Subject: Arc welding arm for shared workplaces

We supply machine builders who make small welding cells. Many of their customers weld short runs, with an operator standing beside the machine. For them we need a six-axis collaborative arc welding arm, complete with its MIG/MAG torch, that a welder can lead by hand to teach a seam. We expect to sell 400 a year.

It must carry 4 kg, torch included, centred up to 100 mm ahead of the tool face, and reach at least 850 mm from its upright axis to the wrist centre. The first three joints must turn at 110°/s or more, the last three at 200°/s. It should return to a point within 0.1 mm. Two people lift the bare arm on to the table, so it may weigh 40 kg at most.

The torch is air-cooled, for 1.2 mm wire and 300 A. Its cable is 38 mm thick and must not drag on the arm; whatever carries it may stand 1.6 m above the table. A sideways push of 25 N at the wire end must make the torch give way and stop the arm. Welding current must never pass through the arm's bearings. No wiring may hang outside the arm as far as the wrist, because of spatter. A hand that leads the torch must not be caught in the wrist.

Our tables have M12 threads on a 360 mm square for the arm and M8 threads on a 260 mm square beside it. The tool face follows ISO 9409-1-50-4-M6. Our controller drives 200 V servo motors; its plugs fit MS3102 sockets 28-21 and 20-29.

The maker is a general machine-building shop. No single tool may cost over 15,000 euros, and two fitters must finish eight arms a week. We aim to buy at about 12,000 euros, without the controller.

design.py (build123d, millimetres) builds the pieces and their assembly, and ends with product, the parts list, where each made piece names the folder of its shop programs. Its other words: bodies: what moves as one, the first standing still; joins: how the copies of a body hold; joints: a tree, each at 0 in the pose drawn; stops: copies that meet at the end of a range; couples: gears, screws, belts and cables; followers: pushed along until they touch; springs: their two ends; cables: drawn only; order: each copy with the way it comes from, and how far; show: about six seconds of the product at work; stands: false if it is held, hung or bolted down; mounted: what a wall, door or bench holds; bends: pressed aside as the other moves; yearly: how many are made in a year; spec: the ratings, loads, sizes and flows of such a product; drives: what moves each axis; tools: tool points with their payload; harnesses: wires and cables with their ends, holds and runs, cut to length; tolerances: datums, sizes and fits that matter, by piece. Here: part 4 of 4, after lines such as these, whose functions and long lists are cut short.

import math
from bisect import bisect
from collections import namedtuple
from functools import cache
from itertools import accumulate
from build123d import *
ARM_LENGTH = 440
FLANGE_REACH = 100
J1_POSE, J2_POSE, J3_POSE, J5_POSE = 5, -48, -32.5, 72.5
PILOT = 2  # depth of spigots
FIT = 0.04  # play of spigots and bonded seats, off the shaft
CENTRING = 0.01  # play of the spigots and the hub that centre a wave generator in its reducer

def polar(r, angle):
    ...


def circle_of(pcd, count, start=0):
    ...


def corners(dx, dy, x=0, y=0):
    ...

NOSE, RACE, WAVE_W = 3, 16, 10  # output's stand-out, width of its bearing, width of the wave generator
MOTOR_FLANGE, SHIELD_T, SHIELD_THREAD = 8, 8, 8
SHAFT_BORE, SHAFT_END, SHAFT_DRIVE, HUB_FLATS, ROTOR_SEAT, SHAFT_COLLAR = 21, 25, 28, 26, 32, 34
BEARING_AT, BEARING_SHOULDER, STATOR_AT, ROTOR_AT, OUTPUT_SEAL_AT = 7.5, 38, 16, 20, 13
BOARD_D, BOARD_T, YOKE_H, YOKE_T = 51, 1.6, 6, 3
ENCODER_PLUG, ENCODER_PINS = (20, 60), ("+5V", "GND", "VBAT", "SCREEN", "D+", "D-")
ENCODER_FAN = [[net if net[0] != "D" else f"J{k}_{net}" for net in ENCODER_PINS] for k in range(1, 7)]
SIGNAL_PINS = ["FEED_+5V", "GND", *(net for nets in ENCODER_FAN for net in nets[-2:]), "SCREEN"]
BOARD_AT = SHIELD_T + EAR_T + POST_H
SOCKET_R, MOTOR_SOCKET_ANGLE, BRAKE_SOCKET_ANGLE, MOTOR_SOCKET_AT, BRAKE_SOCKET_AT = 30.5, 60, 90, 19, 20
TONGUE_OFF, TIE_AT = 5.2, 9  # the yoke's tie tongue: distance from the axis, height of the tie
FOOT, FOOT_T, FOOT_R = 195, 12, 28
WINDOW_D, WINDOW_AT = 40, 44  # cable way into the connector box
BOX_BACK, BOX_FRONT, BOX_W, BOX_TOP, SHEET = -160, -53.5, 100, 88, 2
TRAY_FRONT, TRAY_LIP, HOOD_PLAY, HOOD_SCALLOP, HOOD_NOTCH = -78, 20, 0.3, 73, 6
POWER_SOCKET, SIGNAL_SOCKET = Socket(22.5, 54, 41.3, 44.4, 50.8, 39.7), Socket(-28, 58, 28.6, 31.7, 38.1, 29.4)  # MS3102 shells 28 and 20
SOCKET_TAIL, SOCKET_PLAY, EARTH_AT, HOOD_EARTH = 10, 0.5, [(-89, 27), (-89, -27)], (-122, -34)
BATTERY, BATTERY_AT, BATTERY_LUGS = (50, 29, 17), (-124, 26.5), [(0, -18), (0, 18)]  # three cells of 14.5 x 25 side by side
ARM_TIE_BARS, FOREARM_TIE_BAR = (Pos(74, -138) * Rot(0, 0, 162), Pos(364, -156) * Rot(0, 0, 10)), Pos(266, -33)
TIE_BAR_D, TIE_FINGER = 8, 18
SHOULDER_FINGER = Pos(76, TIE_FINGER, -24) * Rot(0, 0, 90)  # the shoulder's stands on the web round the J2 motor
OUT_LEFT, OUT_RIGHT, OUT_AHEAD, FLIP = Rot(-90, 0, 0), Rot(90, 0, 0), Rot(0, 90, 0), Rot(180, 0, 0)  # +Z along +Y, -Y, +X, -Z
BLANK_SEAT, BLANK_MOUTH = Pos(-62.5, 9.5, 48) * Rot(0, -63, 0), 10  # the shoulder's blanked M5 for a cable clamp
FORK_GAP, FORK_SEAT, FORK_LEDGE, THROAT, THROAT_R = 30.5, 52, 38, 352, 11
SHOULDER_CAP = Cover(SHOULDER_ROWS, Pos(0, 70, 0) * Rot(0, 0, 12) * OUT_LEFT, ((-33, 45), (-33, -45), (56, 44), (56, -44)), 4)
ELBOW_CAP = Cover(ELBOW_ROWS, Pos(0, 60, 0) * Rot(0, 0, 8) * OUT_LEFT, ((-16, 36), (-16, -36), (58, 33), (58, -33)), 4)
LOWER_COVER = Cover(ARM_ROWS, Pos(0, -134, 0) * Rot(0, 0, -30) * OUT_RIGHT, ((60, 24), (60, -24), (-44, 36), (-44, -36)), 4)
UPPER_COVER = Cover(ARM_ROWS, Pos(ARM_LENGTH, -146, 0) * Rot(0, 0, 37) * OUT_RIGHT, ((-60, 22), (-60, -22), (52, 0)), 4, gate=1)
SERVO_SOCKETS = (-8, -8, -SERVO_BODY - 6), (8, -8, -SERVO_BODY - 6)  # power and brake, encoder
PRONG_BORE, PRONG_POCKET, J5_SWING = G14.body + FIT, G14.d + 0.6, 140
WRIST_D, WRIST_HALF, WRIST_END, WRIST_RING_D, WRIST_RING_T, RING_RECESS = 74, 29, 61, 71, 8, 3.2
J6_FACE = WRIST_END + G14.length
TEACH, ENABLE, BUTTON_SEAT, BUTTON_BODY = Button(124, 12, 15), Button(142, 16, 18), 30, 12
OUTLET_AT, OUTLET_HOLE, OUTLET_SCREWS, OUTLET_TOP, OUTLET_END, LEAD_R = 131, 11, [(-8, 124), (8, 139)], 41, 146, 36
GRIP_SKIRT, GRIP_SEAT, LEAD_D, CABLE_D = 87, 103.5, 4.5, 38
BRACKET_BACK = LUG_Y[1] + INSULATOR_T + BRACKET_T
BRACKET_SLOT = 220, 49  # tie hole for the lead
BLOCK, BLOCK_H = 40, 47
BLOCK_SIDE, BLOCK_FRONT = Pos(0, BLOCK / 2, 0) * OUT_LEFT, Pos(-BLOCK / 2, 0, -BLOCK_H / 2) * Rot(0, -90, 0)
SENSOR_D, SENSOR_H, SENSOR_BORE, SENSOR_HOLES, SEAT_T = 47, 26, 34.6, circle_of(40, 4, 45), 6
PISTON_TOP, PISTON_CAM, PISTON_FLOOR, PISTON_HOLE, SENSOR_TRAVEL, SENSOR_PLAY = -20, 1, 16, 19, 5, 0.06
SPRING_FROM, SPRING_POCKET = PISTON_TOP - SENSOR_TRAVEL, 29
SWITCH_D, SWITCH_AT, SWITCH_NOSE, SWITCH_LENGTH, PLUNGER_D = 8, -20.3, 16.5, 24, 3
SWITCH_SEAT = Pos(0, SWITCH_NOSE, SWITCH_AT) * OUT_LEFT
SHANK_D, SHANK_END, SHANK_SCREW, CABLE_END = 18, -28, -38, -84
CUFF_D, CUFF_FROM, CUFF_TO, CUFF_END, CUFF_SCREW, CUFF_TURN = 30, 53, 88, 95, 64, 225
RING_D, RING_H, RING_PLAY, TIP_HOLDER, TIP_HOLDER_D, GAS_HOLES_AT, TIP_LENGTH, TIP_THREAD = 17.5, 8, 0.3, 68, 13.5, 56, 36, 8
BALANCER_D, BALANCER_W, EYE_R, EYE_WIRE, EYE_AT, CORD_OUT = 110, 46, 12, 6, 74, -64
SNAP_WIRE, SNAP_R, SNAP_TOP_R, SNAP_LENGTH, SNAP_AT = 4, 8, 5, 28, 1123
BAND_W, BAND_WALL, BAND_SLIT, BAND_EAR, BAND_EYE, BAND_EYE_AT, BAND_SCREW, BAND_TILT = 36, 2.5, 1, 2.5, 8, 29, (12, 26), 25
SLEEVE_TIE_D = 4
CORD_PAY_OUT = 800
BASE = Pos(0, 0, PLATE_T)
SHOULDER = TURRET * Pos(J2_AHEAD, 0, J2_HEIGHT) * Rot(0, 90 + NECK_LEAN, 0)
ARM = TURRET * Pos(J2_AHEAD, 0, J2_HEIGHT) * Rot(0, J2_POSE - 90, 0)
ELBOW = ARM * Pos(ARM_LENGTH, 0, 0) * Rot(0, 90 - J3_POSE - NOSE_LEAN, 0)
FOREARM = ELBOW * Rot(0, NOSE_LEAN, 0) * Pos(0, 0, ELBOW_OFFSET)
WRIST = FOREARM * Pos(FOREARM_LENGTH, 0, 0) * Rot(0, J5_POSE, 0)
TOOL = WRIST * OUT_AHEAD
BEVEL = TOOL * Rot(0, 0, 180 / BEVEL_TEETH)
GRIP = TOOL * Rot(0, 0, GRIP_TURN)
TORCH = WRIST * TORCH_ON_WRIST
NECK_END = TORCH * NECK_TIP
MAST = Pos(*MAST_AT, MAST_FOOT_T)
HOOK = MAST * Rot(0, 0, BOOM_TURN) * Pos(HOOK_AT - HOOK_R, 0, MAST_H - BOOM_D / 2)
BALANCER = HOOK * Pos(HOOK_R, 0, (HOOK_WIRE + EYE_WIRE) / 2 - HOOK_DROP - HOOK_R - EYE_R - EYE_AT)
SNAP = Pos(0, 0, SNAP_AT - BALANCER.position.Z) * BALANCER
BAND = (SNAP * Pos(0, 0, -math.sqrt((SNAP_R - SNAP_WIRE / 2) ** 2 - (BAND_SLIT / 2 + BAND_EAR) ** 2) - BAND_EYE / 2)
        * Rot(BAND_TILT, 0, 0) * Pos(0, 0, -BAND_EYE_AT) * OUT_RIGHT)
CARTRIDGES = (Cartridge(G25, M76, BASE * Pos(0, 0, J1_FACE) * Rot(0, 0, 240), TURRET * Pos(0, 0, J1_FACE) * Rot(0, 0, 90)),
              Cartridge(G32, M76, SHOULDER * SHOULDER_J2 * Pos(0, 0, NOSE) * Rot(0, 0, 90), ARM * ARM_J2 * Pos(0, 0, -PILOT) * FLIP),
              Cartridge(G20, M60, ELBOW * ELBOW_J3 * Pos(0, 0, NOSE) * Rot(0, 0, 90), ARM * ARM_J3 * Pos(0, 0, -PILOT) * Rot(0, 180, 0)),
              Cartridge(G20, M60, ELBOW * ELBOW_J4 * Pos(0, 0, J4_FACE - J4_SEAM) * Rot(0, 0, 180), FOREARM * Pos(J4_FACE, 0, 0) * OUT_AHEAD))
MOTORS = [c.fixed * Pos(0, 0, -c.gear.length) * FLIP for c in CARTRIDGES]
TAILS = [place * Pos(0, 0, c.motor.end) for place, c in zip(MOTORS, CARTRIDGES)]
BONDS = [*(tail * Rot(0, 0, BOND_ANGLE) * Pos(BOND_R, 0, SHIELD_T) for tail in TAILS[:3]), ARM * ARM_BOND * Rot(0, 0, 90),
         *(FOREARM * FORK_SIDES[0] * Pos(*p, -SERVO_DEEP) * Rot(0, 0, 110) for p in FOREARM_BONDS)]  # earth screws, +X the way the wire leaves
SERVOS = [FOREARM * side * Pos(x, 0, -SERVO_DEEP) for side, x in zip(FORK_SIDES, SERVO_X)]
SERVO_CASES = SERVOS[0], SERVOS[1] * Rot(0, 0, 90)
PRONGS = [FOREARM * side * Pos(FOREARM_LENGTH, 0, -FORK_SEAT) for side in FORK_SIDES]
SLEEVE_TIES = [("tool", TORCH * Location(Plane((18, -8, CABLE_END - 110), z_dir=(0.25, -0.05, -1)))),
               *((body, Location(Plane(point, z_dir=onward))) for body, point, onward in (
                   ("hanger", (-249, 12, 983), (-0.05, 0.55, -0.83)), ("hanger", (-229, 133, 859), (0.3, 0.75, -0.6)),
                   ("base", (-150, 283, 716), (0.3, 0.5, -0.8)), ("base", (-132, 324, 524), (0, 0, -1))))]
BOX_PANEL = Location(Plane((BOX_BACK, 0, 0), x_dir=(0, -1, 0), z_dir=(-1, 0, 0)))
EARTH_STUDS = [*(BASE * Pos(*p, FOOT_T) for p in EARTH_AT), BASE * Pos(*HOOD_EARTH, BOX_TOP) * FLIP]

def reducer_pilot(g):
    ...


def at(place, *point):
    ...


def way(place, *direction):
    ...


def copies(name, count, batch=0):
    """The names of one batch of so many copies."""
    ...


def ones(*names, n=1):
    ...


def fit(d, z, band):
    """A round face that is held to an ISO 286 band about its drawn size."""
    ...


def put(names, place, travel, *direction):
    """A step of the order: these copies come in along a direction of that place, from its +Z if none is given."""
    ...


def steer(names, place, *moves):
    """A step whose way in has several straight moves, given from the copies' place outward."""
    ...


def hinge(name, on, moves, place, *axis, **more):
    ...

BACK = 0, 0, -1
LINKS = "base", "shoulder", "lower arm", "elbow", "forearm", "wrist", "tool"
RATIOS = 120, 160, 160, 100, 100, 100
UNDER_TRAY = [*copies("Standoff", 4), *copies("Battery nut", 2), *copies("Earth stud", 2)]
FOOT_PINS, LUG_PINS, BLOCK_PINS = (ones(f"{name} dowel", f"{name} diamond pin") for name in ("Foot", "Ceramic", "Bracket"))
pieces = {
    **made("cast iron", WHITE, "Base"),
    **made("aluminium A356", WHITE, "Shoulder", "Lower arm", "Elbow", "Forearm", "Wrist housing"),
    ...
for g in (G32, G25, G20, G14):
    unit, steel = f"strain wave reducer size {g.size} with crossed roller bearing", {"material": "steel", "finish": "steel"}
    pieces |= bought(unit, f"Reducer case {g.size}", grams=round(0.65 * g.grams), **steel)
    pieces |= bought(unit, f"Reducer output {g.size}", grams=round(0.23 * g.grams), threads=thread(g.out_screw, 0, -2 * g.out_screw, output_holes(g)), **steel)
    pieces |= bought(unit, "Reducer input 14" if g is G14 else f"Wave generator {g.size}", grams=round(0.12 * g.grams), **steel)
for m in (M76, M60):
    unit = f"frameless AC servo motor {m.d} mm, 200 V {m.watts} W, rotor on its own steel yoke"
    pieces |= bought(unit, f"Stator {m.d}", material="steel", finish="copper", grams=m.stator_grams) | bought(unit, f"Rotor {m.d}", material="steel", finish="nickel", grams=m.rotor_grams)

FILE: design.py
bodies = {
    "base": ones("Mounting plate", "Base"),
    "shoulder": ones("Shoulder", "Shoulder cap", "Shoulder gasket", "J1 flange", "Blanking screw") + ["Bonding screw-2"] + copies("J1 flange screw", 8) + copies("Cover screw", 4),
    "lower arm": ones("Lower arm", "Lower cover", "Upper cover", "Lower gasket", "Upper gasket") + ["Bonding screw-4"] + copies("Cover screw", 15)[8:],
    "elbow": ones("Elbow", "Elbow cap", "Elbow gasket") + ["Bonding screw-3"] + copies("Cover screw", 4, 1),
    "forearm": ones("Forearm", "Throat cap", "Lip screw", "Reducer case 14", "Trunnion", "Wrist bearing inner", "J5 belt", "J6 belt") + copies("Bonding screw", 2, 2)
    + [c for name, n in (("Fork cover", 2), ("Fork gasket", 2), ("Fork cover screw", 10), ("Throat screw", 2), ("J5 mount screw", 8), ("Trunnion screw", 8), ("Servo case", 2),
                         ("Servo plate", 2), ("Servo screw", 8), ("Servo plate screw", 4), ("Cross bearing outer", 2)) for c in copies(name, n)],
    "wrist": ones("Wrist housing", "Reducer output 14", "Wrist bearing outer", "Bevel bearing outer", "Wrist ring") + ["Reducer case 14-2"] + copies("Output screw 14", 6) + copies("J6 mount screw", 8),
    "tool": ones("Tool flange", "Flange dowel", "Grip base", "Grip", "Teach button", "Enabling switch", "Lead outlet", "Bracket hub", "Bracket insulator", "Bracket plate", "Sensor block", "Type plate",
                 "Sensor housing", "Sensor bush", "Sensor seat", "Sensor spring", "Sensor switch", "Sensor key", "Sensor boot", "Cable end", "Cable screw") + ["Reducer output 14-2", *LUG_PINS, *BLOCK_PINS]
    + [c for name, n in (("Tool flange screw", 6), ("Tool screw", 4), ("Outlet screw", 2), ("Grip bolt", 4), ("Bracket screw", 2), ("Block screw", 2),
                         ("Insulating bush", 2), ("Bracket washer", 2), ("Contact band", 2), ("Type plate screw", 2), ("Sensor screw", 4)) for c in copies(name, n)],
    "torch": ones("Torch holder", "Sensor piston", "Holder cuff", "Cuff screw", "Torch link", "Link seal", "Torch core", "Insulating sleeve", "Torch neck", "Neck collar",
                  "Nozzle insulator", "Tip holder", "Contact tip", "Wire liner") + copies("Sensor ball", 3),
    "plunger": ones("Switch plunger"),
    "hanger": ones("Snap hook", "Cable band", "Band screw", "Band nut"),
    "J5 motor": ones("Servo shaft", "Pulley", "Hub screw"),
    "J6 motor": ones("Servo shaft", "Pulley", "Hub screw", n=2),
    "J5 input": ["Reducer input 14-1", "J5 pulley-1", "Hub screw-3"],
    "cross shaft": ["Cross shaft-1", "Pulley-3", "Hub screw-4", "Mitre gear-1", "Gear shim-1", "Hub screw-5", *copies("Cross bearing inner", 2)],
    "J6 input": ["Reducer input 14-2", "Bevel shaft-1", "Mitre gear-2", "Gear shim-2", "Hub screw-6", "Hub screw-7", "Bevel bearing inner-1"],
}
# Each range is that joint's own. The controller also keeps the arm off itself, table and mast, and limits the torch cable's twist; not listed
# While a person guides the arm or works beside it, the controller's two-channel limit ends J5 at 115 degrees, where 30 stay open between wrist ring and throat cap
joints = [
    hinge("J1", "base", "shoulder", CARTRIDGES[0].fixed, range=[-170 - J1_POSE, 170 - J1_POSE]),
    hinge("J2", "shoulder", "lower arm", CARTRIDGES[1].fixed, *BACK, range=[-90 - J2_POSE, 155 - J2_POSE]),
    hinge("J3", "lower arm", "elbow", CARTRIDGES[2].fixed, range=[-170 - J3_POSE, 190 - J3_POSE]),
    hinge("J4", "elbow", "forearm", CARTRIDGES[3].fixed, range=[-180, 180]),
    hinge("J5", "forearm", "wrist", WRIST, 0, 1, 0, range=[-J5_SWING - J5_POSE, J5_SWING - J5_POSE]),
    hinge("J6", "wrist", "tool", TOOL * Pos(0, 0, J6_FACE), range=[-360, 360]),
    # The torch also tips 10 degrees to any side on its balls, while the piston only slides; both are one sliding body here
    {"name": "shock sensor", "type": "slide", "on": "tool", "moves": "torch", "at": at(TORCH, 0, 0, SENSOR_H), "axis": way(TORCH, *BACK), "range": [0, SENSOR_TRAVEL]},
    {"name": "plunger", "type": "slide", "on": "tool", "moves": "plunger", "at": at(TORCH * SWITCH_SEAT, 0, 0, 0), "axis": way(TORCH * SWITCH_SEAT), "range": [0, PISTON_CAM]},
    {"name": "balancer", "type": "cord", "on": "base", "moves": "hanger", "at": at(BALANCER, 0, 0, CORD_OUT), "axis": list(BACK), "range": [0, CORD_PAY_OUT],
     "after": {"J2": 60}, "holds_by": "load"},
    hinge("J5 input", "forearm", "J5 input", PRONGS[0] * Pos(0, 0, FORK_SEAT), *BACK), hinge("J5 motor", "forearm", "J5 motor", SERVOS[0], *BACK),
    hinge("J6 input", "wrist", "J6 input", TOOL * Pos(0, 0, WRIST_END)),
    hinge("cross shaft", "wrist", "cross shaft", PRONGS[1] * Pos(0, 0, FORK_LEDGE)), hinge("J6 motor", "forearm", "J6 motor", SERVOS[1]),
]
couples = [
    {"follows": "J5 input", "drive": "J5", "ratio": -RATIOS[4], "between": ones("Reducer input 14", "Reducer output 14"), "unit": True},
    {"follows": "J5 motor", "drive": "J5 input", "between": ["Pulley-1", "J5 pulley-1"], "belt": "J5 belt-1"},
    {"follows": "J6 input", "drive": "J6", "ratio": -RATIOS[5], "between": ones("Reducer input 14", "Reducer output 14", n=2), "unit": True},
    {"follows": "cross shaft", "drive": "J6 input", "ratio": -1, "between": copies("Mitre gear", 2)},
    # This belt also runs when J5 turns, and the controller adds that to J6's motor; only J6's share is listed
    {"follows": "J6 motor", "drive": "cross shaft", "between": ["Pulley-2", "Pulley-3"], "belt": "J6 belt-1"},
]
# Pressed bearing rings, dowels and the sensor's key and balls go in wet with retaining compound; only the press is named
joins = [
    *([pin, "Mounting plate-1", "press"] for pin in FOOT_PINS), ["Grommet-1", "Base-1", "press"],
    *([part, "Connector tray-1", "press"] for part in [*UNDER_TRAY, *copies("Socket nut", 8), *copies("Hood nut", 4)]), ["Earth stud-3", "Connector hood-1", "press"],  # clinched
    *([foam, "Connector hood-1", "glue"] for foam in ["Hood gasket-1", *copies("Side gasket", 2)]),
    *([ring, "Trunnion-1", "press"] for ring in copies("Cross bearing outer", 2)),
    *([ring, "Cross shaft-1", "press"] for ring in copies("Cross bearing inner", 2)),
    ["Wrist bearing outer-1", "Wrist housing-1", "press"],
    ["Bevel bearing inner-1", "Bevel shaft-1", "press"], ["Flange dowel-1", "Tool flange-1", "press"],
    *([pin, "Bracket hub-1", "press"] for pin in LUG_PINS), *([pin, "Sensor block-1", "press"] for pin in BLOCK_PINS),
    *([band, "Cable end-1", "snap"] for band in copies("Contact band", 2)),
    ["Torch core-1", "Torch link-1", "crimp"],  # over a mandrel, which keeps the bore open
    ["Sensor bush-1", "Sensor housing-1", "press"], *([ball, "Torch holder-1", "press"] for ball in copies("Sensor ball", 3)), ["Neck collar-1", "Torch neck-1", "weld"],
    ["Balancer-1", "Cable hook-1", "rests"], ["Cable band-1", "Snap hook-1", "linked"],
    ["Sensor boot-1", "Sensor seat-1", "press"],  # stretched on by hand
    ["Sensor key-1", "Sensor housing-1", "press"], ["Mast plug-1", "Boom-1", "press"],
    # MAG fillet welds
    ["Mast-1", "Mast foot-1", "weld"], ["Boom-1", "Mast-1", "weld"], ["Cable hook-1", "Boom-1", "weld"],
    *([gusset, other, "weld"] for gusset in copies("Gusset", 4) for other in ones("Mast", "Mast foot")),
]

cartridge_steps, mount_screws, output_screws, motor_parts, tolerances = [], [], [], [], {}

for k, (c, motor) in enumerate(zip(CARTRIDGES, MOTORS)):
    axis, size = f"J{k + 1}", c.gear.size
    like = sum(other.gear is c.gear for other in CARTRIDGES[:k])
    case, output, wave, housing, shaft, tube = ones(*(f"{name} {size}" for name in ("Reducer case", "Reducer output", "Wave generator", "Motor housing", "Rotor shaft", "Guide tube")), n=like + 1)
    stator, rotor, shield = ones(*(f"{name} {c.motor.d}" for name in ("Stator", "Rotor", "End shield")), n=k % 2 + 1)
    seal_in, seal_out, brake, brake_disc, magnet, board, yoke, board_screw = ones("Input seal", "Output seal", "Brake body", "Brake disc", "Magnet ring", "Encoder board", "Tie yoke", "Board screw", n=k + 1)
    circlip, spring, screen, magnet_carrier, magnet_screw, collar = ones("Circlip", "Preload spring", "Magnet screen", "Magnet carrier", "Magnet screw", "Tube collar", n=k + 1)
    bore_ring, shaft_ring = ones("Bore retaining ring", "Shaft retaining ring", n=k + 1)
    inner, outer, yoke_screws = (copies(name, 2, k) for name in ("Rotor bearing inner", "Rotor bearing outer", "Yoke screw"))
    posts, shield_screws = copies("Board post", 3, k), copies("Shield screw", 3, k)
    case_screws = copies(f"Case screw {size}", 4 if k else 12, like)
    mount_screws.append(copies(f"Mount screw {size}", 8 if k else 12, like))
    output_screws.append(copies(f"Output screw {size}", c.gear.out_count, like))
    motor_parts.append([stator, rotor])
    carrier, turned = LINKS[k:k + 2][::-1 if axis == "J3" else 1]  # J3's motor rides in the elbow
    bodies[carrier] += [case, housing, stator, shield, spring, bore_ring, seal_in, brake, screen, board, yoke, board_screw, *outer, *posts, *yoke_screws, *shield_screws, *case_screws, *mount_screws[k]]
    bodies[turned] += [output, seal_out, tube, collar, *output_screws[k]]
    bodies[f"{axis} rotor"] = [shaft, rotor, wave, circlip, shaft_ring, brake_disc, magnet_carrier, magnet, magnet_screw, *inner]
    joints.append({"name": f"{axis} rotor", "type": "hinge", "on": carrier, "moves": f"{axis} rotor", "at": at(motor, 0, 0, ROTOR_AT), "axis": joints[k]["axis"]})
    couples.append({"follows": f"{axis} rotor", "drive": axis, "ratio": RATIOS[k] * (1 if axis == "J3" else -1), "between": [wave, output], "unit": True})
    joins += [*([ring, shaft, "press"] for ring in inner), [outer[0], housing, "press"], [seal_in, housing, "press"], [seal_out, output, "press"],
              [stator, housing, "glue"], [rotor, shaft, "glue"], [tube, collar, "glue"], [collar, output, "glue"], [circlip, shaft, "snap"],
              [bore_ring, housing, "snap"], [shaft_ring, shaft, "snap"], [screen, brake, "glue"], [magnet, magnet_carrier, "glue"],
              [wave, shaft, "glue"]]  # medium-strength retaining compound, which a puller parts
    tolerances |= {  # of the fits that centre the wave generator; each bearing's seat is bored in one chucking with its pilot or spigot
        f"Motor housing {size}": {"features": [fit(reducer_pilot(c.gear) + CENTRING, PILOT / 2, "JS6"), fit(c.motor.d + FIT, c.motor.end - PILOT / 2, "H7")]},
        f"End shield {c.motor.d}": {"features": [fit(c.motor.d + FIT - CENTRING, -PILOT / 2, "js6")]},
        f"Rotor shaft {size}": {"features": [fit(SHAFT_DRIVE - CENTRING, -WAVE_W / 2, "js5")]}}
    cartridge_steps.append({"group": f"{axis} cartridge", "steps": [
        {"put": [housing]}, put([inner[0], outer[0]], motor, 60, *BACK), put(bore_ring, motor, 60, *BACK), put(stator, motor, 60),
        {"group": f"{axis} shaft", "steps": [{"put": [shaft]}, put(rotor, motor, 70), put([inner[1], outer[1]], motor, 40)]},
        put(f"@{axis} shaft", motor, 130), put(spring, motor, 40), put(shield, motor, 40), put(shield_screws + [f"Bonding screw-{k + 1}"] * (axis != "J4"), motor, 40),
        put([brake, brake_disc], motor, 30), put(posts, motor, 30), put(screen, motor, 30),
        {"group": f"{axis} magnet", "steps": [{"put": [magnet_carrier]}, put(magnet, motor, 20)]}, put(f"@{axis} magnet", motor, 30), put(magnet_screw, motor, 30, -1, 0, 0),
        put(board, motor, 20), put(yoke, motor, 20), put([board_screw, *yoke_screws], motor, 30), put(shaft_ring, motor, 70, *BACK), put(seal_in, motor, 70, *BACK),
        put(wave, motor, 60, *BACK), put(circlip, motor, 60, *BACK), put([case, output], motor, 70, *BACK), put(case_screws, motor, 70, *BACK), put(seal_out, motor, 30, *BACK),
        {"group": f"{axis} guide", "steps": [{"put": [collar]}, put(tube, motor, 20)]}, put(f"@{axis} guide", motor, 160, *BACK)]})

# The arm is built and wired on a stand that leaves the base open below; then it is bolted to its plate and given its tool.
arm_steps = [
    {"put": ["Base-1"]},
    {"group": "turret", "steps": [
        cartridge_steps[0], {"put": ["@J1 cartridge"]}, put("J1 flange-1", BASE, 40), put(output_screws[0], BASE, 40),
        put("Shoulder-1", BASE, 60), put(copies("J1 flange screw", 8), BASE, 170, *BACK)]},
    put("@turret", BASE, 140), put(mount_screws[0], BASE, 140, *BACK), put("Blanking screw-1", SHOULDER * BLANK_SEAT, 15),
    {"group": "connector box", "steps": [
        {"put": ["Connector tray-1"]}, put(UNDER_TRAY, BASE, 20, *BACK), put(copies("Socket nut", 8), BOX_PANEL, 10, *BACK), put(copies("Hood nut", 4), BASE, 10, *BACK),
        put(ones("Battery board", "Battery pack") + copies("Earth washer", 2), BASE, 30), put([*copies("Standoff screw", 4), *copies("Battery screw", 2), *copies("Earth nut", 2)], BASE, 25),
        put("Signal socket-1", BOX_PANEL, 30), put(copies("Socket screw", 4, 1), BOX_PANEL, 30)]},
    put("@connector box", BOX_PANEL, 60), put(copies("Box screw", 2), BASE, 30),
    cartridge_steps[1], put("@J2 cartridge", CARTRIDGES[1].fixed, 180), put(mount_screws[1], CARTRIDGES[1].fixed, 90),
    put("Power socket-1", BOX_PANEL, 30), put(copies("Socket screw", 4), BOX_PANEL, 30),
    put("Lower arm-1", CARTRIDGES[1].fixed, 40), put([*output_screws[1], "Bonding screw-4"], CARTRIDGES[1].fixed, 110),
    {"group": "elbow", "steps": [
        {"put": ["Elbow-1"]},
        cartridge_steps[2], put("@J3 cartridge", CARTRIDGES[2].fixed, 150), put(mount_screws[2], CARTRIDGES[2].fixed, 70),
        cartridge_steps[3], put("@J4 cartridge", CARTRIDGES[3].fixed, 110), put(mount_screws[3], CARTRIDGES[3].fixed, 70)]},
    put("@elbow", CARTRIDGES[2].fixed, 40, *BACK), put(output_screws[2], CARTRIDGES[2].fixed, 110),
    put("Forearm-1", CARTRIDGES[3].fixed, 80), put(copies("Bonding screw", 2, 2), PRONGS[0], 40), put(output_screws[3], CARTRIDGES[3].fixed, 350),
    put("Throat cap-1", FOREARM, 160, 1, 0, 0), put("Lip screw-1", FOREARM, 160, 1, 0, 0), *(put(f"Throat screw-{k + 1}", PRONGS[k], 40) for k in (0, 1)),
    {"group": "wrist", "steps": [{"put": ["Wrist housing-1"]}, put(ones("Wrist bearing inner", "Wrist bearing outer"), PRONGS[1], 20)]},
    put("@wrist", FOREARM, 110, 1, 0, 0),
    put(ones("Reducer case 14", "Reducer output 14", "Reducer input 14"), PRONGS[0], 50), put(copies("J5 mount screw", 8), PRONGS[0], 40), put(copies("Output screw 14", 6), PRONGS[1], 100),
    {"group": "J6 reducer", "steps": [
        {"put": ones("Reducer case 14", "Reducer output 14", "Reducer input 14", n=2)},
        {"group": "bevel shaft", "steps": [{"put": ["Bevel shaft-1"]}, put(ones("Bevel bearing inner", "Bevel bearing outer"), TOOL, 40, *BACK)]},
        put("@bevel shaft", TOOL, 30, *BACK), put("Hub screw-7", BEVEL, 20, 1, 0, 0), put("Gear shim-2", TOOL, 30, *BACK), put("Mitre gear-2", TOOL, 30, *BACK), put("Hub screw-6", BEVEL, 20, 1, 0, 0)]},
    put("@J6 reducer", TOOL, 70), put("Wrist ring-1", TOOL, 40), put(copies("J6 mount screw", 8), TOOL, 40),
    {"group": "tool flange", "steps": [{"put": ["Tool flange-1"]}, put("Flange dowel-1", TOOL, 30)]},
    put("@tool flange", TOOL, 20), put(copies("Tool flange screw", 6), TOOL, 30),
    {"group": "trunnion", "steps": [
        {"put": ["Trunnion-1"]}, put(ones("Cross bearing inner", "Cross bearing outer"), PRONGS[1], 20, *BACK), put("Cross shaft-1", PRONGS[1], 60),
        put(ones("Cross bearing inner", "Cross bearing outer", n=2), PRONGS[1], 40), put("Gear shim-1", PRONGS[1], 30, *BACK), put("Mitre gear-1", PRONGS[1], 30, *BACK), put("Hub screw-5", WRIST, 25, 1, 0, 0)]},
    put("@trunnion", PRONGS[1], 60), put(copies("Trunnion screw", 8), PRONGS[1], 40),
]
for k, (driven, pulley) in enumerate(((FOREARM, "J5 pulley-1"), (WRIST, "Pulley-3"))):
    arm_steps += [
        {"group": f"J{k + 5} servo", "steps": [
            {"put": ones("Servo case", "Servo shaft", n=k + 1)}, put(f"Servo plate-{k + 1}", SERVOS[k], 40), put(copies("Servo screw", 4, k), SERVOS[k], 40),
            put(f"Pulley-{k + 1}", SERVOS[k], 40), put(f"Hub screw-{k + 1}", FOREARM, 25, 1, 0, 0)]},
        put(f"@J{k + 5} servo", SERVOS[k], 100), put(copies("Servo plate screw", 2, k), SERVOS[k], 40), put(f"J{k + 5} belt-1", SERVOS[k], 30),
        put(pulley, SERVOS[k], 30), put(f"Hub screw-{k + 3}", driven, 25, 1, 0, 0)]
arm_steps += [
    steer(["Grommet-1"], BASE, (-15, 0, 0), (0, 0, 70)),
    {"group": "hood", "steps": [
        {"put": ["Connector hood-1"]}, put("Earth stud-3", BASE, 20), put("Hood gasket-1", BASE, 90, *BACK), put(copies("Side gasket", 2), BASE, 90, *BACK),
        put("Earth washer-3", BASE, 90, *BACK), put("Earth nut-3", BASE, 90, *BACK)]},
    steer(["@hood"], BASE, (0, 0, 15), (-220, 0, 0)), put(copies("Box screw", 6)[2:], BASE, 20)]
for name, cover, place, screws in (
        ("Shoulder gasket-1", "Shoulder cap-1", SHOULDER * SHOULDER_CAP.seat, copies("Cover screw", 4)), ("Elbow gasket-1", "Elbow cap-1", ELBOW * ELBOW_CAP.seat, copies("Cover screw", 4, 1)),
        ("Lower gasket-1", "Lower cover-1", ARM * LOWER_COVER.seat, copies("Cover screw", 4, 2)), ("Upper gasket-1", "Upper cover-1", ARM * UPPER_COVER.seat, copies("Cover screw", 3, 4)),
        *((f"Fork gasket-{k + 1}", f"Fork cover-{k + 1}", PRONGS[k], copies("Fork cover screw", 5, k)) for k in (0, 1))):
    arm_steps += [put(name, place, 40), put(cover, place, 40), put(screws, place, 50)]
order = [
    {"put": ["Mounting plate-1"]}, put(FOOT_PINS, BASE, 30), {"group": "arm", "steps": arm_steps}, put("@arm", BASE, 40),
    *(steer(copies("Foot bolt", 2, k), BASE, (0, 0, 25), (0, side * 150, 0)) for k, side in enumerate((1, -1))),
    put("Grip base-1", TOOL, 30), put(copies("Tool screw", 4), TOOL, 30),
    {"group": "grip", "steps": [
        {"put": ["Grip-1"]}, put(ones("Teach button", "Enabling switch"), GRIP, 30, 1, 0, 0), put("Lead outlet-1", GRIP, 20, 0, 1, 0), put(copies("Outlet screw", 2), GRIP, 30, 0, 1, 0)]},
    put("@grip", TOOL, 20), put("Bracket hub-1", TOOL, 20), put(copies("Grip bolt", 4), TOOL, 100),
    *(put(names, WRIST, 30, 0, 1, 0) for names in (
        LUG_PINS, "Bracket insulator-1", "Bracket plate-1", copies("Insulating bush", 2), copies("Bracket washer", 2), copies("Bracket screw", 2))),
    {"group": "shock sensor", "steps": [
        {"put": ["Sensor block-1"]}, put(BLOCK_PINS, TORCH, 20, 0, 1, 0), put("Type plate-1", TORCH * BLOCK_FRONT, 10), put(copies("Type plate screw", 2), TORCH * BLOCK_FRONT, 15),
        {"group": "guide", "steps": [{"put": ["Sensor housing-1"]}, put("Sensor bush-1", TORCH, 20, *BACK), put("Sensor key-1", TORCH, 15, 0, 1, 0)]},
        put("@guide", TORCH, 30), put("Sensor spring-1", TORCH, 60), put("Sensor piston-1", TORCH, 50),
        {"group": "holder", "steps": [{"put": ["Torch holder-1"]}, put(copies("Sensor ball", 3), TORCH, 60)]},
        put("@holder", TORCH, 20), put("Sensor seat-1", TORCH, 60), put(copies("Sensor screw", 4), TORCH, 50),
        put(ones("Sensor switch", "Switch plunger"), TORCH * SWITCH_SEAT, 20), put("Sensor boot-1", TORCH, 60)]},
    put("@shock sensor", WRIST, 40, 0, -1, 0), put(copies("Block screw", 2), WRIST, 30, 0, 1, 0),
    {"group": "neck", "steps": [
        {"put": ["Torch core-1"]}, {"put": ["Insulating sleeve-1"], "in_place": "threaded"},
        {"group": "jacket", "steps": [{"put": ["Torch neck-1"]}, put("Holder cuff-1", TORCH, 70, *BACK), put("Neck collar-1", TORCH, 60, *BACK)]},
        {"put": ["@jacket"], "along": "Torch core-1"},  # both are still straight; the nest then goes to the bender
        put("Torch link-1", TORCH, 30, *BACK), put("Nozzle insulator-1", NECK_END, 20), put("Tip holder-1", NECK_END, 20), put("Contact tip-1", NECK_END, 20),
        {"put": ["Wire liner-1"], "in_place": "threaded"}, put("Link seal-1", TORCH, 50, *BACK)]},
    put("@neck", TORCH, 170), put("Cuff screw-1", TORCH * Rot(0, 0, CUFF_TURN), 15, 1, 0, 0),
    {"group": "cable end", "steps": [{"put": ["Cable end-1"]}, *(put(band, TORCH, 50) for band in copies("Contact band", 2))]},
    put("@cable end", TORCH, 55, *BACK), put("Cable screw-1", TORCH, 25, 0, 1, 0),
    {"group": "mast", "steps": [
        {"put": ["Mast foot-1"]}, put("Mast-1", MAST, 20), *(put(f"Gusset-{k + 1}", MAST, 160, *polar(1, 90 * k), 0) for k in range(4)),
        put("Boom-1", MAST, 100), put("Cable hook-1", MAST, 20, *BACK)]},
    put("@mast", MAST, 30), put("Mast plug-1", HOOK, 20, 1, 0, 0), steer(ones("Balancer", "Snap hook"), HOOK, (0, 0, 7), (0, -40, 0)),
    steer(["Cable band-1"], HOOK, (0, 0, 17), (-40, 0, 0)), put("Band screw-1", HOOK, 20, 1, 0, 0), put("Band nut-1", HOOK, 20, -1, 0, 0),
]


# ================================================================ wiring
# Supply rails, all from the controller in its own cabinet through the two sockets of the base:
#   200 V three-phase from six servo amplifiers: J1, J2 2.6 A (7.8 peak), J3, J4 1.5 A (4.5), J5, J6 0.6 A (1.8); power socket, plugs m1 to m6
#   24 V 0.3 A from six brake outputs: power socket, plugs b1 to b4, m5 and m6
#   5 V 0.5 A and six screened RS-485 pairs for the encoders: signal socket, harness Signal, battery board, plugs e1 to e6; the controller earths the screens
#   3.6 V from the battery pack keeps the encoders' turn counts: harness Battery, battery board
#   24 V input for the teach button, and two pulse-tested channels each for enabling switch and shock sensor: harnesses Grip and Sensor, on through the torch cable's sleeve
# Harness Base serves J1 and J2, Arm J3 and J4, Wrist J5 and J6. They part at plug pairs under the shoulder's and the elbow's caps; each plug passes the guide tubes.
# Earth: a wire of its own from the power socket to the tray's stud (and from the tray to its hood), and to a screw in base, shoulder, elbow, lower arm and forearm (pe1 to pe5),
#   each under 0.07 ohm with its contacts. J6's servo has its own wire too, J5's one from the forearm's second screw (pe6).
#   J4's housing shares the elbow's, through its bare seat. Nothing of the 200 V circuits lies beyond the forearm.
# The stop buttons of controller and pendant, the enabling switch and the shock sensor take the amplifiers' power and the brakes' 24 V off, so that all brakes close.
PHASES = ("U", "red"), ("V", "white"), ("W", "black"), ("PE", "green-yellow")
BRAKE_WIRES = ("B+", "yellow"), ("B-", "blue")
MOTOR_WIRES = (20, 20, 2.6), (20, 20, 2.6), (24, 20, 1.5), (24, 20, 1.5), (26, 18, 0.6), (26, 26, 0.6)  # AWG of the phases and of the earth, amps
SIGNAL_COLOURS = dict(zip(ENCODER_PINS, ("red", "black", "orange", "green", "violet", "grey")))
# Plug pairs: the link they lie in, their place (+Z toward the wrist), their kind
PLUG_PAIRS = {**{f"shoulder{k}": ("shoulder", SHOULDER * Pos(42, y, z) * Rot(0, -90, 90), "Micro-Fit 2x3") for k, (y, z) in enumerate(corners(13, 11, 42, -56), 3)},
              **{f"shoulder{pair}": ("shoulder", SHOULDER * Pos(42, 64, z) * Rot(0, -90, 90), "DF11 2x6") for pair, z in ((34, -50), (56, -58))},
              **{f"elbow{k}": ("elbow", ELBOW * Pos(x, 58, -8), kind) for k, x, kind in ((5, 26, "Micro-Fit 2x3"), (6, 58, "Micro-Fit 2x3"), (56, 42, "DF11 2x6"))}}


def spot(place, point, direction, word="along"):
    return {"at": at(place, *point), word: way(place, *direction)}


def solder_cups(name, s, rings):
    """The back of a panel socket; its pins lie on rings (diameter, count)."""
    back = BASE * BOX_PANEL * Pos(-s.y, s.z, -SOCKET_TAIL)
    pins = [p for d, count in rings for p in circle_of(d, count)]
    return {"on": name, "by": "solder", **spot(back, (0, 0, 0), BACK, "out"), "pins": {str(k + 1): at(back, *p, 0) for k, p in enumerate(pins)}}


def plug(copy, kind, mouth, row=(0, 1, 0)):
    return {"on": copy, "by": kind, **spot(mouth, (0, 0, 0), (0, 0, 1), "out"), "row": way(mouth, *row), "keyed": "numbered sleeve"}


def finger_tie(link, bar, aside):
    return {"tie": link, **spot(bar, (TIE_FINGER - 7, aside, 0), (1, 0, 0))}


def led(place, *spots):
    return [at(place, *p) for p in spots]


def branches(start, **lengths):
    return [[start, length, end] for end, length in lengths.items()]


def braided(*via):
    return {"via": list(via), "cover": "braid"}


def plug_halves(link, other, way_out):
    return {name: {"by": kind, "body": body, **spot(place, (0, 0, 0), (0, 0, way_out), "out"), "row": way(place, 1, 0, 0), "mates": f"{other}.{name}", "keyed": "numbered sleeve"}
            for name, (body, place, kind) in PLUG_PAIRS.items() if body == link}


def pins(k, place):
    """Axis k's six power pins and six encoder pins in the connector box, at the plug pairs of shoulder or elbow, or on its drive."""
    six = lambda end, before=0: [f"{end}.{6 * before + n}" for n in range(1, 7)]
    if place == "box":
        return six("power", k - 1), six("fan", k - 1) if k < 5 else six("fan56", k - 5)
    if place == "drive":
        motor = six(f"m{k}")
        return [*motor[:3], f"pe{k}.1" if k < 6 else motor[3], *(six(f"b{k}")[:2] if k < 5 else motor[4:])], six(f"e{k}")
    return six(f"{place}{k}"), six(f"{place}{34 if k < 5 else 56}", (k + 1) % 2)


def section(name, after, first, start, onward, halves, runs, wires=()):
    """A harness that serves axis 'first' and the next, and leads the later axes' wires from its start to the plug pairs onward."""
    wires, cables = list(wires), []
    for k in range(first, 7):
        (gauge, earth, amps), (power, data), (power_to, data_to) = MOTOR_WIRES[k - 1], pins(k, start), pins(k, "drive" if k < first + 2 else onward)
        for (net, colour), a, b in zip(PHASES + BRAKE_WIRES, power, power_to):
            size, load = (28, 0.3) if net[0] == "B" else (earth, 0) if net == "PE" else (gauge, amps)
            wires.append([net if net == "PE" else f"J{k}_{net}", a, b, f"AWG{size} PTFE flex {colour}", load])
        wires += [[net, a, b, f"AWG28 PTFE flex {SIGNAL_COLOURS[net]}", 0.08] for net, a, b in zip(ENCODER_PINS[:3], data, data_to)]
        cores = [[own + f">{net}" * (own != net and k < first + 2), a.split(".")[1], b.split(".")[1], SIGNAL_COLOURS[net], 0.05]
                 for own, net, a, b in zip(ENCODER_FAN[k - 1], ENCODER_PINS, data, data_to)]
        cables.append({"kind": "2x0.08 screened twisted pair with drain, thin-wall FEP torsion-rated robot cable", "d": 1.7, "from": data[0].split(".")[0], "to": data_to[0].split(".")[0], "cores": cores[3:]})
    named = {stop for run in runs for stop in (run["via"] if isinstance(run, dict) else run) if isinstance(stop, str)}
    return {"name": name, "after": after, "ends": {n: end for n, end in ends.items() if n in named} | halves, "holds": {n: hold for n, hold in holds.items() if n in named},
            "runs": runs, "wires": wires, "cables": cables}


def earth_ring(k, *direction):
    return {"on": f"Earth stud-{k}", "by": "ring M4", **spot(EARTH_STUDS[k - 1], (0, 0, SHEET), direction, "out"), "row": way(EARTH_STUDS[k - 1])}


ends = {"power": solder_cups("Power socket-1", POWER_SOCKET, ((29, 18), (19.4, 12), (9.7, 6), (0, 1))), "earth": earth_ring(1, 0, -1, 0),
        "fan": {"board": "Battery board-1", "ref": "J2"}, "fan56": {"board": "Battery board-1", "ref": "J4"}}
holds = {"box": spot(BASE, (-92, -1, WINDOW_AT + 2), (1, 0.2, -0.35)), "grommet": {"by": "Grommet-1", "after": "Grommet-1", **spot(BASE, (TRAY_FRONT + 5, 0, WINDOW_AT), (1, 0, 0))},
         "y1": spot(BASE, (-46, 0, 26), (0.3, 0, -0.95)), "y2": spot(SHOULDER, (56, 77, 24), (-0.7, 0.7, 0.1)),
         "y3": spot(ELBOW, (41, 45, 28), (0.6, -0.45, 0.65)), "y5": finger_tie("Forearm-1", FOREARM * FOREARM_TIE_BAR, 7.2),
         "fork1": finger_tie("Shoulder-1", SHOULDER * SHOULDER_FINGER, -9.3), "fork2": spot(SHOULDER, (-8, 56, -55), (-0.85, 0.4, 0.3)),
         "fork3": spot(ELBOW, (14, 54, -54), (0.8, 0, -0.6)), "fork4": spot(ELBOW, (40, 58, 36), (-0.1, -0.3, 0.95)),
         "bar1": finger_tie("Lower arm-1", ARM * ARM_TIE_BARS[0], 8.5), "bar2": finger_tie("Lower arm-1", ARM * ARM_TIE_BARS[1], -8.5)}
for k, (c, tail) in enumerate(zip(CARTRIDGES, TAILS), 1):
    ends[f"m{k}"] = plug(motor_parts[k - 1][0], "Micro-Fit 2x2", tail * Rot(0, 0, MOTOR_SOCKET_ANGLE) * Pos(SOCKET_R, 0, MOTOR_SOCKET_AT))
    ends[f"b{k}"] = plug(f"Brake body-{k}", "JST PH 2", tail * Rot(0, 0, BRAKE_SOCKET_ANGLE) * Pos(SOCKET_R, 0, SHIELD_T + BRAKE_SOCKET_AT))
    ends[f"e{k}"] = {"board": f"Encoder board-{k}", "ref": "J1", "keyed": "numbered sleeve"}
    holds[f"tail{k}"] = {"tie": f"Tie yoke-{k}", **spot(tail, (0, 0, BOARD_AT + BOARD_T + TIE_AT), (0, 0, 1))}
for k, bond in enumerate(BONDS, 1):
    ends[f"pe{k}"] = {"on": f"Bonding screw-{k}", "by": "ring M3", **spot(bond, (0, 0, 0), (1, 0, 0), "out"), "row": way(bond)}
for k, case in enumerate(SERVO_CASES, 5):
    for name, kind, mouth in zip("me", ("Micro-Fit 2x3", "JST PH 6"), SERVO_SOCKETS):
        ends[f"{name}{k}"] = plug(f"Servo case-{k - 4}", kind, case * Pos(mouth) * OUT_LEFT, (1, 0, 0)) | {"after": "Hub screw-4"}

# Fine-stranded wires and thin screened pairs twist loosely in a greased braid, from the tie at a guide tube's tail to one on a cast finger well beyond its head.
# The ties are drawn tight with the joint at mid-range. Each motor's phases are twisted together; they are listed as single wires
base_runs = [
    ["power", 68, "box"], ["fan", 55, at(BASE, -108, -20, 52), "box"], ["fan56", 66, at(BASE, -117, -18, 56), "box"], ["power", 90, *led(BASE, (-122, 12, 42), (-100, 2, 30)), "earth"],
    ["box", 19.5, "grommet", 36, "y1", 74, *led(BASE, (-34, 0, 9), (-14, 0, 7), (-2, 0, 17)), "tail1"],
    braided("tail1", 229, *led(SHOULDER, (124, 0, -10), (98, 3, -19)), "fork1"), ["fork1", 88, at(SHOULDER, 78, 56, -8), "y2"],
    ["y1", 62, *led(BASE, (-40, -8, 9), (-27, -12, 8)), "e1"], *branches("y1", m1=34, b1=40, pe1=58), *branches("y2", m2=49, b2=48, e2=56, pe2=68),
    *branches("fork1", shoulder3=60, shoulder4=58, shoulder5=65, shoulder6=65, shoulder34=70, shoulder56=75)]
arm_runs = [
    *branches("fork2", shoulder3=45, shoulder4=50, shoulder5=50, shoulder6=45, shoulder34=50, shoulder56=50),
    ["fork2", 100, *led(SHOULDER, (-18, 70, -44), (-14, 90, -28), (-3, 95, -9)), "tail2"], braided("tail2", 278, *led(ARM, (0, -92, 0), (16, -128, 0)), "bar1"), ["bar1", 68, "pe4"],
    braided("bar1", 334, *led(ARM, (130, -160, 0), (216, -170, 0), (320, -170, 0)), "bar2"), braided("bar2", 260, *led(ARM, (430, -148, 0), (ARM_LENGTH, -100, 0)), "tail3"),
    ["tail3", 70, *led(ELBOW, (7, 52, 4), (24, 55, 15)), "y3"], ["tail3", 72, *led(ELBOW, (-1, 54, -10), (0, 57, -34)), "fork3"],
    *branches("y3", m3=42, b3=45, e3=40, pe3=62, m4=67, b4=54, e4=62), *branches("fork3", elbow5=52, elbow6=76, elbow56=66)]
wrist_runs = [
    *branches("fork4", elbow5=41, elbow6=42, elbow56=42), ["fork4", 96, *led(ELBOW, (38, 40, 58), (44, 12, 53)), "tail4"], braided("tail4", 262, at(FOREARM, 190, 0, 0), "y5"),
    ["y5", 130, *led(FOREARM, (294, -27, 22), (314, 0, 28), (336, 25, 22)), "m5"], ["y5", 150, *led(FOREARM, (296, -30, 22), (322, -4, 29), (348, 23, 25)), "e5"],
    *branches("y5", m6=38, e6=46, pe5=40, pe6=60)]

LEAD_CORES = ("+24V", "brown"), ("TEACH", "white"), ("TEST_A", "green"), ("ENABLE_A", "yellow"), ("TEST_B", "grey"), ("ENABLE_B", "pink")
SHOCK_WIRES = ("TEST_A", "red"), ("SHOCK_A", "yellow"), ("TEST_B", "brown"), ("SHOCK_B", "orange")
harnesses = [
    section("Base", "Power socket-1", 1, "box", "shoulder", plug_halves("shoulder", "Arm", -1), base_runs, [["PE", "power.37", "earth.1", "AWG18 green-yellow"]]),
    section("Arm", output_screws[2][-1], 3, "shoulder", "elbow", plug_halves("shoulder", "Base", 1) | plug_halves("elbow", "Wrist", -1), arm_runs),
    section("Wrist", output_screws[3][-1], 5, "elbow", None, plug_halves("elbow", "Arm", 1), wrist_runs, [["PE", "pe6.1", "m5.4", "AWG24 PTFE flex green-yellow"]]),
    {"name": "Hood earth", "after": "Grommet-1", "ends": {"tray": earth_ring(2, 0, 1, 0), "hood": earth_ring(3, 1, -0.6, 0)},
     "runs": [["tray", 140, *led(BASE, (-86, -4, 24), (-86, -22, 34), (-90, -42, 54), (-92, -30, 72)), "hood"]], "wires": [["PE", "tray.1", "hood.1", "AWG18 green-yellow"]]},
    {"name": "Signal", "after": "Socket screw-8", "runs": [{"via": ["socket", 42, "board"], "cover": "twisted"}],
     "ends": {"socket": solder_cups("Signal socket-1", SIGNAL_SOCKET, ((18, 11), (9, 6))), "board": {"board": "Battery board-1", "ref": "J1"}},
     "wires": [[net, f"socket.{n}", f"board.{n}", f"AWG26 {SIGNAL_COLOURS[net.split('_')[-1]]}", 0.5 if n < 3 else 0.05] for n, net in enumerate(SIGNAL_PINS, 1)]},
    {"name": "Battery", "after": "Socket screw-8", "runs": [["pack", 40, "board"]],
     "ends": {"pack": {"on": "Battery pack-1", "by": "lead", **spot(BASE * Pos(BATTERY_AT), (-4, -8, FOOT_T + SHEET + BATTERY[2]), (0, 0, 1), "out"), "row": [1, 0, 0], "pitch": 2},
              "board": {"board": "Battery board-1", "ref": "J3"}},
     "wires": [["CELL", "pack.1", "board.1", "AWG26 red", 0.01], ["GND", "pack.2", "board.2", "AWG26 black", 0.01]]},
    {"name": "Grip", "after": "Outlet screw-2",
     "ends": {**{end: {"on": copy, "by": "solder", **spot(GRIP, (BUTTON_SEAT - BUTTON_BODY, 0, b.at), (-1, 0, 0), "out"), "row": way(GRIP, 0, 1, 0), "pitch": 3.5}
                 for end, copy, b in (("teach", "Teach button-1", TEACH), ("enable", "Enabling switch-1", ENABLE))},
              "strip": {"by": "strip", "body": "tool", **spot(GRIP, (0, LEAD_R, OUTLET_END - 7), BACK)},
              "sleeve": {"by": "open", "body": "tool", "after": "Cable screw-1", **spot(WRIST, (136, 24, 121), (1, 0, 0), "out")}},
     "holds": {"outlet": {"by": "Lead outlet-1", **spot(GRIP, (0, LEAD_R, OUTLET_END - 2.5), (0, 0, 1))},
               "bracket": {"tie": "Bracket plate-1", "after": "Cable screw-1", **spot(WRIST, (BRACKET_SLOT[0], BRACKET_BACK + LEAD_D / 2 + 0.2, BRACKET_SLOT[1] - 5), (1, 0, 0))}},
     "runs": [["strip", 4.5, "outlet", 215, *led(WRIST, (177, -24, -30), (196, -12, -39), (209, 0, -33), (211, 14, -17), (198, 28, -1), (186, 35, 21), (197, 32, 41)), "bracket",
               250, *led(WRIST, (258, 36, 52), (276, 38, 72), (273, 35, 102), (250, 33, 122), (215, 34, 129), (181, 32, 124)), "sleeve"], *(["strip", 55, at(GRIP, 0, 28, OUTLET_AT - 1), end] for end in ("teach", "enable"))],
     "cables": [{"kind": "6x0.14 cable", "d": LEAD_D, "from": "strip", "to": "sleeve", "cores": [[net, str(n), str(n), colour, 0.02] for n, (net, colour) in enumerate(LEAD_CORES, 1)]}],
     "wires": [[net, f"strip.{n}", f"teach.{n}" if n < 3 else f"enable.{n - 2}", f"0.14 mm2 {colour}", 0.02] for n, (net, colour) in enumerate(LEAD_CORES, 1)]},
    {"name": "Sensor", "after": "Cable screw-1",
     "ends": {"switch": {"on": "Sensor switch-1", "by": "lead", **spot(TORCH * SWITCH_SEAT, (0, 0, SWITCH_LENGTH), (0, 0, 1), "out"), "row": way(TORCH, 1, 0, 0), "pitch": 1.2},
              "sleeve": {"by": "open", "body": "tool", **spot(TORCH, (-8, -19, CABLE_END + 2), (0, 0, 1), "out"), "row": way(TORCH, 1, 0, 0), "pitch": 1.2}},
     "holds": {"housing": {"by": "tape", "on": "Sensor housing-1", **spot(TORCH, (SENSOR_D / 2 + 2, 0, 9), (0, 1, 0))},
               "block": {"by": "tape", "on": "Sensor block-1", **spot(TORCH, (2, -BLOCK / 2 - 2, -14), (0, 0, 1))}},
     "runs": [{"via": ["switch", 80, *led(TORCH, (4, 52, -10), (18, 44, 6), (26, 24, 10)), "housing", 60, *led(TORCH, (18, -19, 8), (5, -26, 1)), "block"], "cover": "sleeve"}, ["block", 70, "sleeve"]],
     "wires": [[net, f"switch.{n}", f"sleeve.{n}", f"AWG26 PTFE {colour}", 0.02] for n, (net, colour) in enumerate(SHOCK_WIRES, 1)]},
]

AXES = [f"J{k}" for k in range(1, 7)]
SEAM_POSES = (44.9, 67.2, 36.6, 12, -3.8, -30.9), (42.1, 62.4, 31, 4, -8, -21.3), (38.9, 59.8, 27.4, -4, -11.4, -12.1), (35.4, 59.2, 25.4, -12, -14.3, -3.1)
CLEANING_POSE = -127, 55, 42, 0, -22, 30
tied = [[body, at(place, 0, 0, 0), way(place)] for body, place in SLEEVE_TIES]

product = {
    "name": "Collaborative arc welding arm",
    "yearly": 400,
    "pieces": pieces, "bodies": bodies, "joins": joins, "joints": joints, "couples": couples, "order": order, "harnesses": harnesses, "tolerances": tolerances,
    "stands": False, "mounted": ones("Mounting plate", "Mast foot"),
    "stops": [{"joint": "shock sensor", "at": 0, "between": ones("Sensor ball", "Sensor seat")},
              {"joint": "shock sensor", "at": SENSOR_TRAVEL, "between": ones("Sensor piston", "Sensor block")}],
    "springs": [{"copy": "Sensor spring-1", "from": ["tool", at(TORCH, 0, 0, SPRING_FROM)], "to": ["torch", at(TORCH, 0, 0, PISTON_FLOOR)]}],
    "bends": [[band, "Torch link-1"] for band in copies("Contact band", 2)],
    "followers": [{"joint": "plunger", "between": ones("Switch plunger", "Sensor piston"), "toward": -1}],
    # Rated: motor x ratio x efficiency, or the reducer's limit for its mean load where that is less (J1, J3). Peak: the amplifier's set limit.
    "drives": [
        {"joint": "J1", "by": motor_parts[0], "rated": 87, "peak": 217, "speed": 120, "brake": True},
        {"joint": "J2", "by": motor_parts[1], "rated": 160, "peak": 400, "speed": 110, "brake": True},
        {"joint": "J3", "by": motor_parts[2], "rated": 64, "peak": 120, "speed": 120, "brake": True},
        {"joint": "J4", "by": motor_parts[3], "rated": 40, "peak": 100, "speed": 200, "brake": True},
        {"joint": "J5", "by": ones("Servo case", "Servo shaft"), "rated": 13, "peak": 28, "speed": 200, "brake": True},
        {"joint": "J6", "by": ones("Servo case", "Servo shaft", n=2), "rated": 10, "peak": 28, "speed": 300, "brake": True, "with": "J5"}],
    "tools": [{"on": "Tool flange-1", "at": at(TOOL, 0, 0, FLANGE_REACH), "payload_kg": 4}],

    # The balancer's cord, and the bought torch cable: it brings wire, gas and welding current from the feeder behind the base, and the leads of grip and sensor lie in its sleeve.
    "cables": [{"d": 2, "finish": "steel", "through": [["base", at(BALANCER, 0, 0, CORD_OUT), list(BACK)], ["hanger", at(SNAP, 0, 0, SNAP_LENGTH + SNAP_TOP_R), list(BACK)]]},
               {"d": CABLE_D, "finish": "#8d8c88 fabric", "through": [
        ["tool", at(TORCH, 0, 0, CABLE_END), way(TORCH, *BACK)], tied[0], ["hanger", [-52, -52, 1060], [-0.75, -0.42, 0.5]],
        *(["hanger", at(BAND, 0, 0, z), way(BAND)] for z in (-BAND_W / 2, BAND_W / 2)), *tied[1:],
        ["base", [-154, 296, 282], [-0.15, -0.17, -0.97]], ["base", [-300, 300, CABLE_D / 2 + 1], [-0.72, 0.69, 0]]]},
               *({"d": SLEEVE_TIE_D, "finish": "#4a4a48 fabric", "through": [
                   [body, at(place, *polar((CABLE_D + SLEEVE_TIE_D) / 2 - 1, a), SLEEVE_TIE_D * a / 360), way(place, *polar(1, a + 90), 0)] for a in range(-270, 271, 90)]}
                 for body, place in SLEEVE_TIES)],
    "show": [{"move": dict(zip(AXES, SEAM_POSES[0]), balancer=160), "seconds": 1.3},
             *({"move": dict(zip(AXES, pose)), "seconds": 0.6, "steady": True} for pose in SEAM_POSES[1:]),
             {"move": dict(zip(AXES, CLEANING_POSE)), "seconds": 2.2}, {"move": dict.fromkeys([*AXES, "balancer"], 0), "seconds": 1.7}],
    # The arm's 35 kg is an estimate; plate 15 kg, mast with its balancer 6.3 kg, grip and torch 1.8 kg.
    "spec": {"grams": 58100, "volts": 200, "mates": [["Tool flange-1", "PCD 50"]],
             "flows": [{"of": "argon", "bar": 1, "in": at(TORCH, 0, 0, CABLE_END + 3), "out": at(NECK_END, TIP_HOLDER_D / 2 - 1.5, 0, GAS_HOLES_AT), "bore": 1.2}]},
}
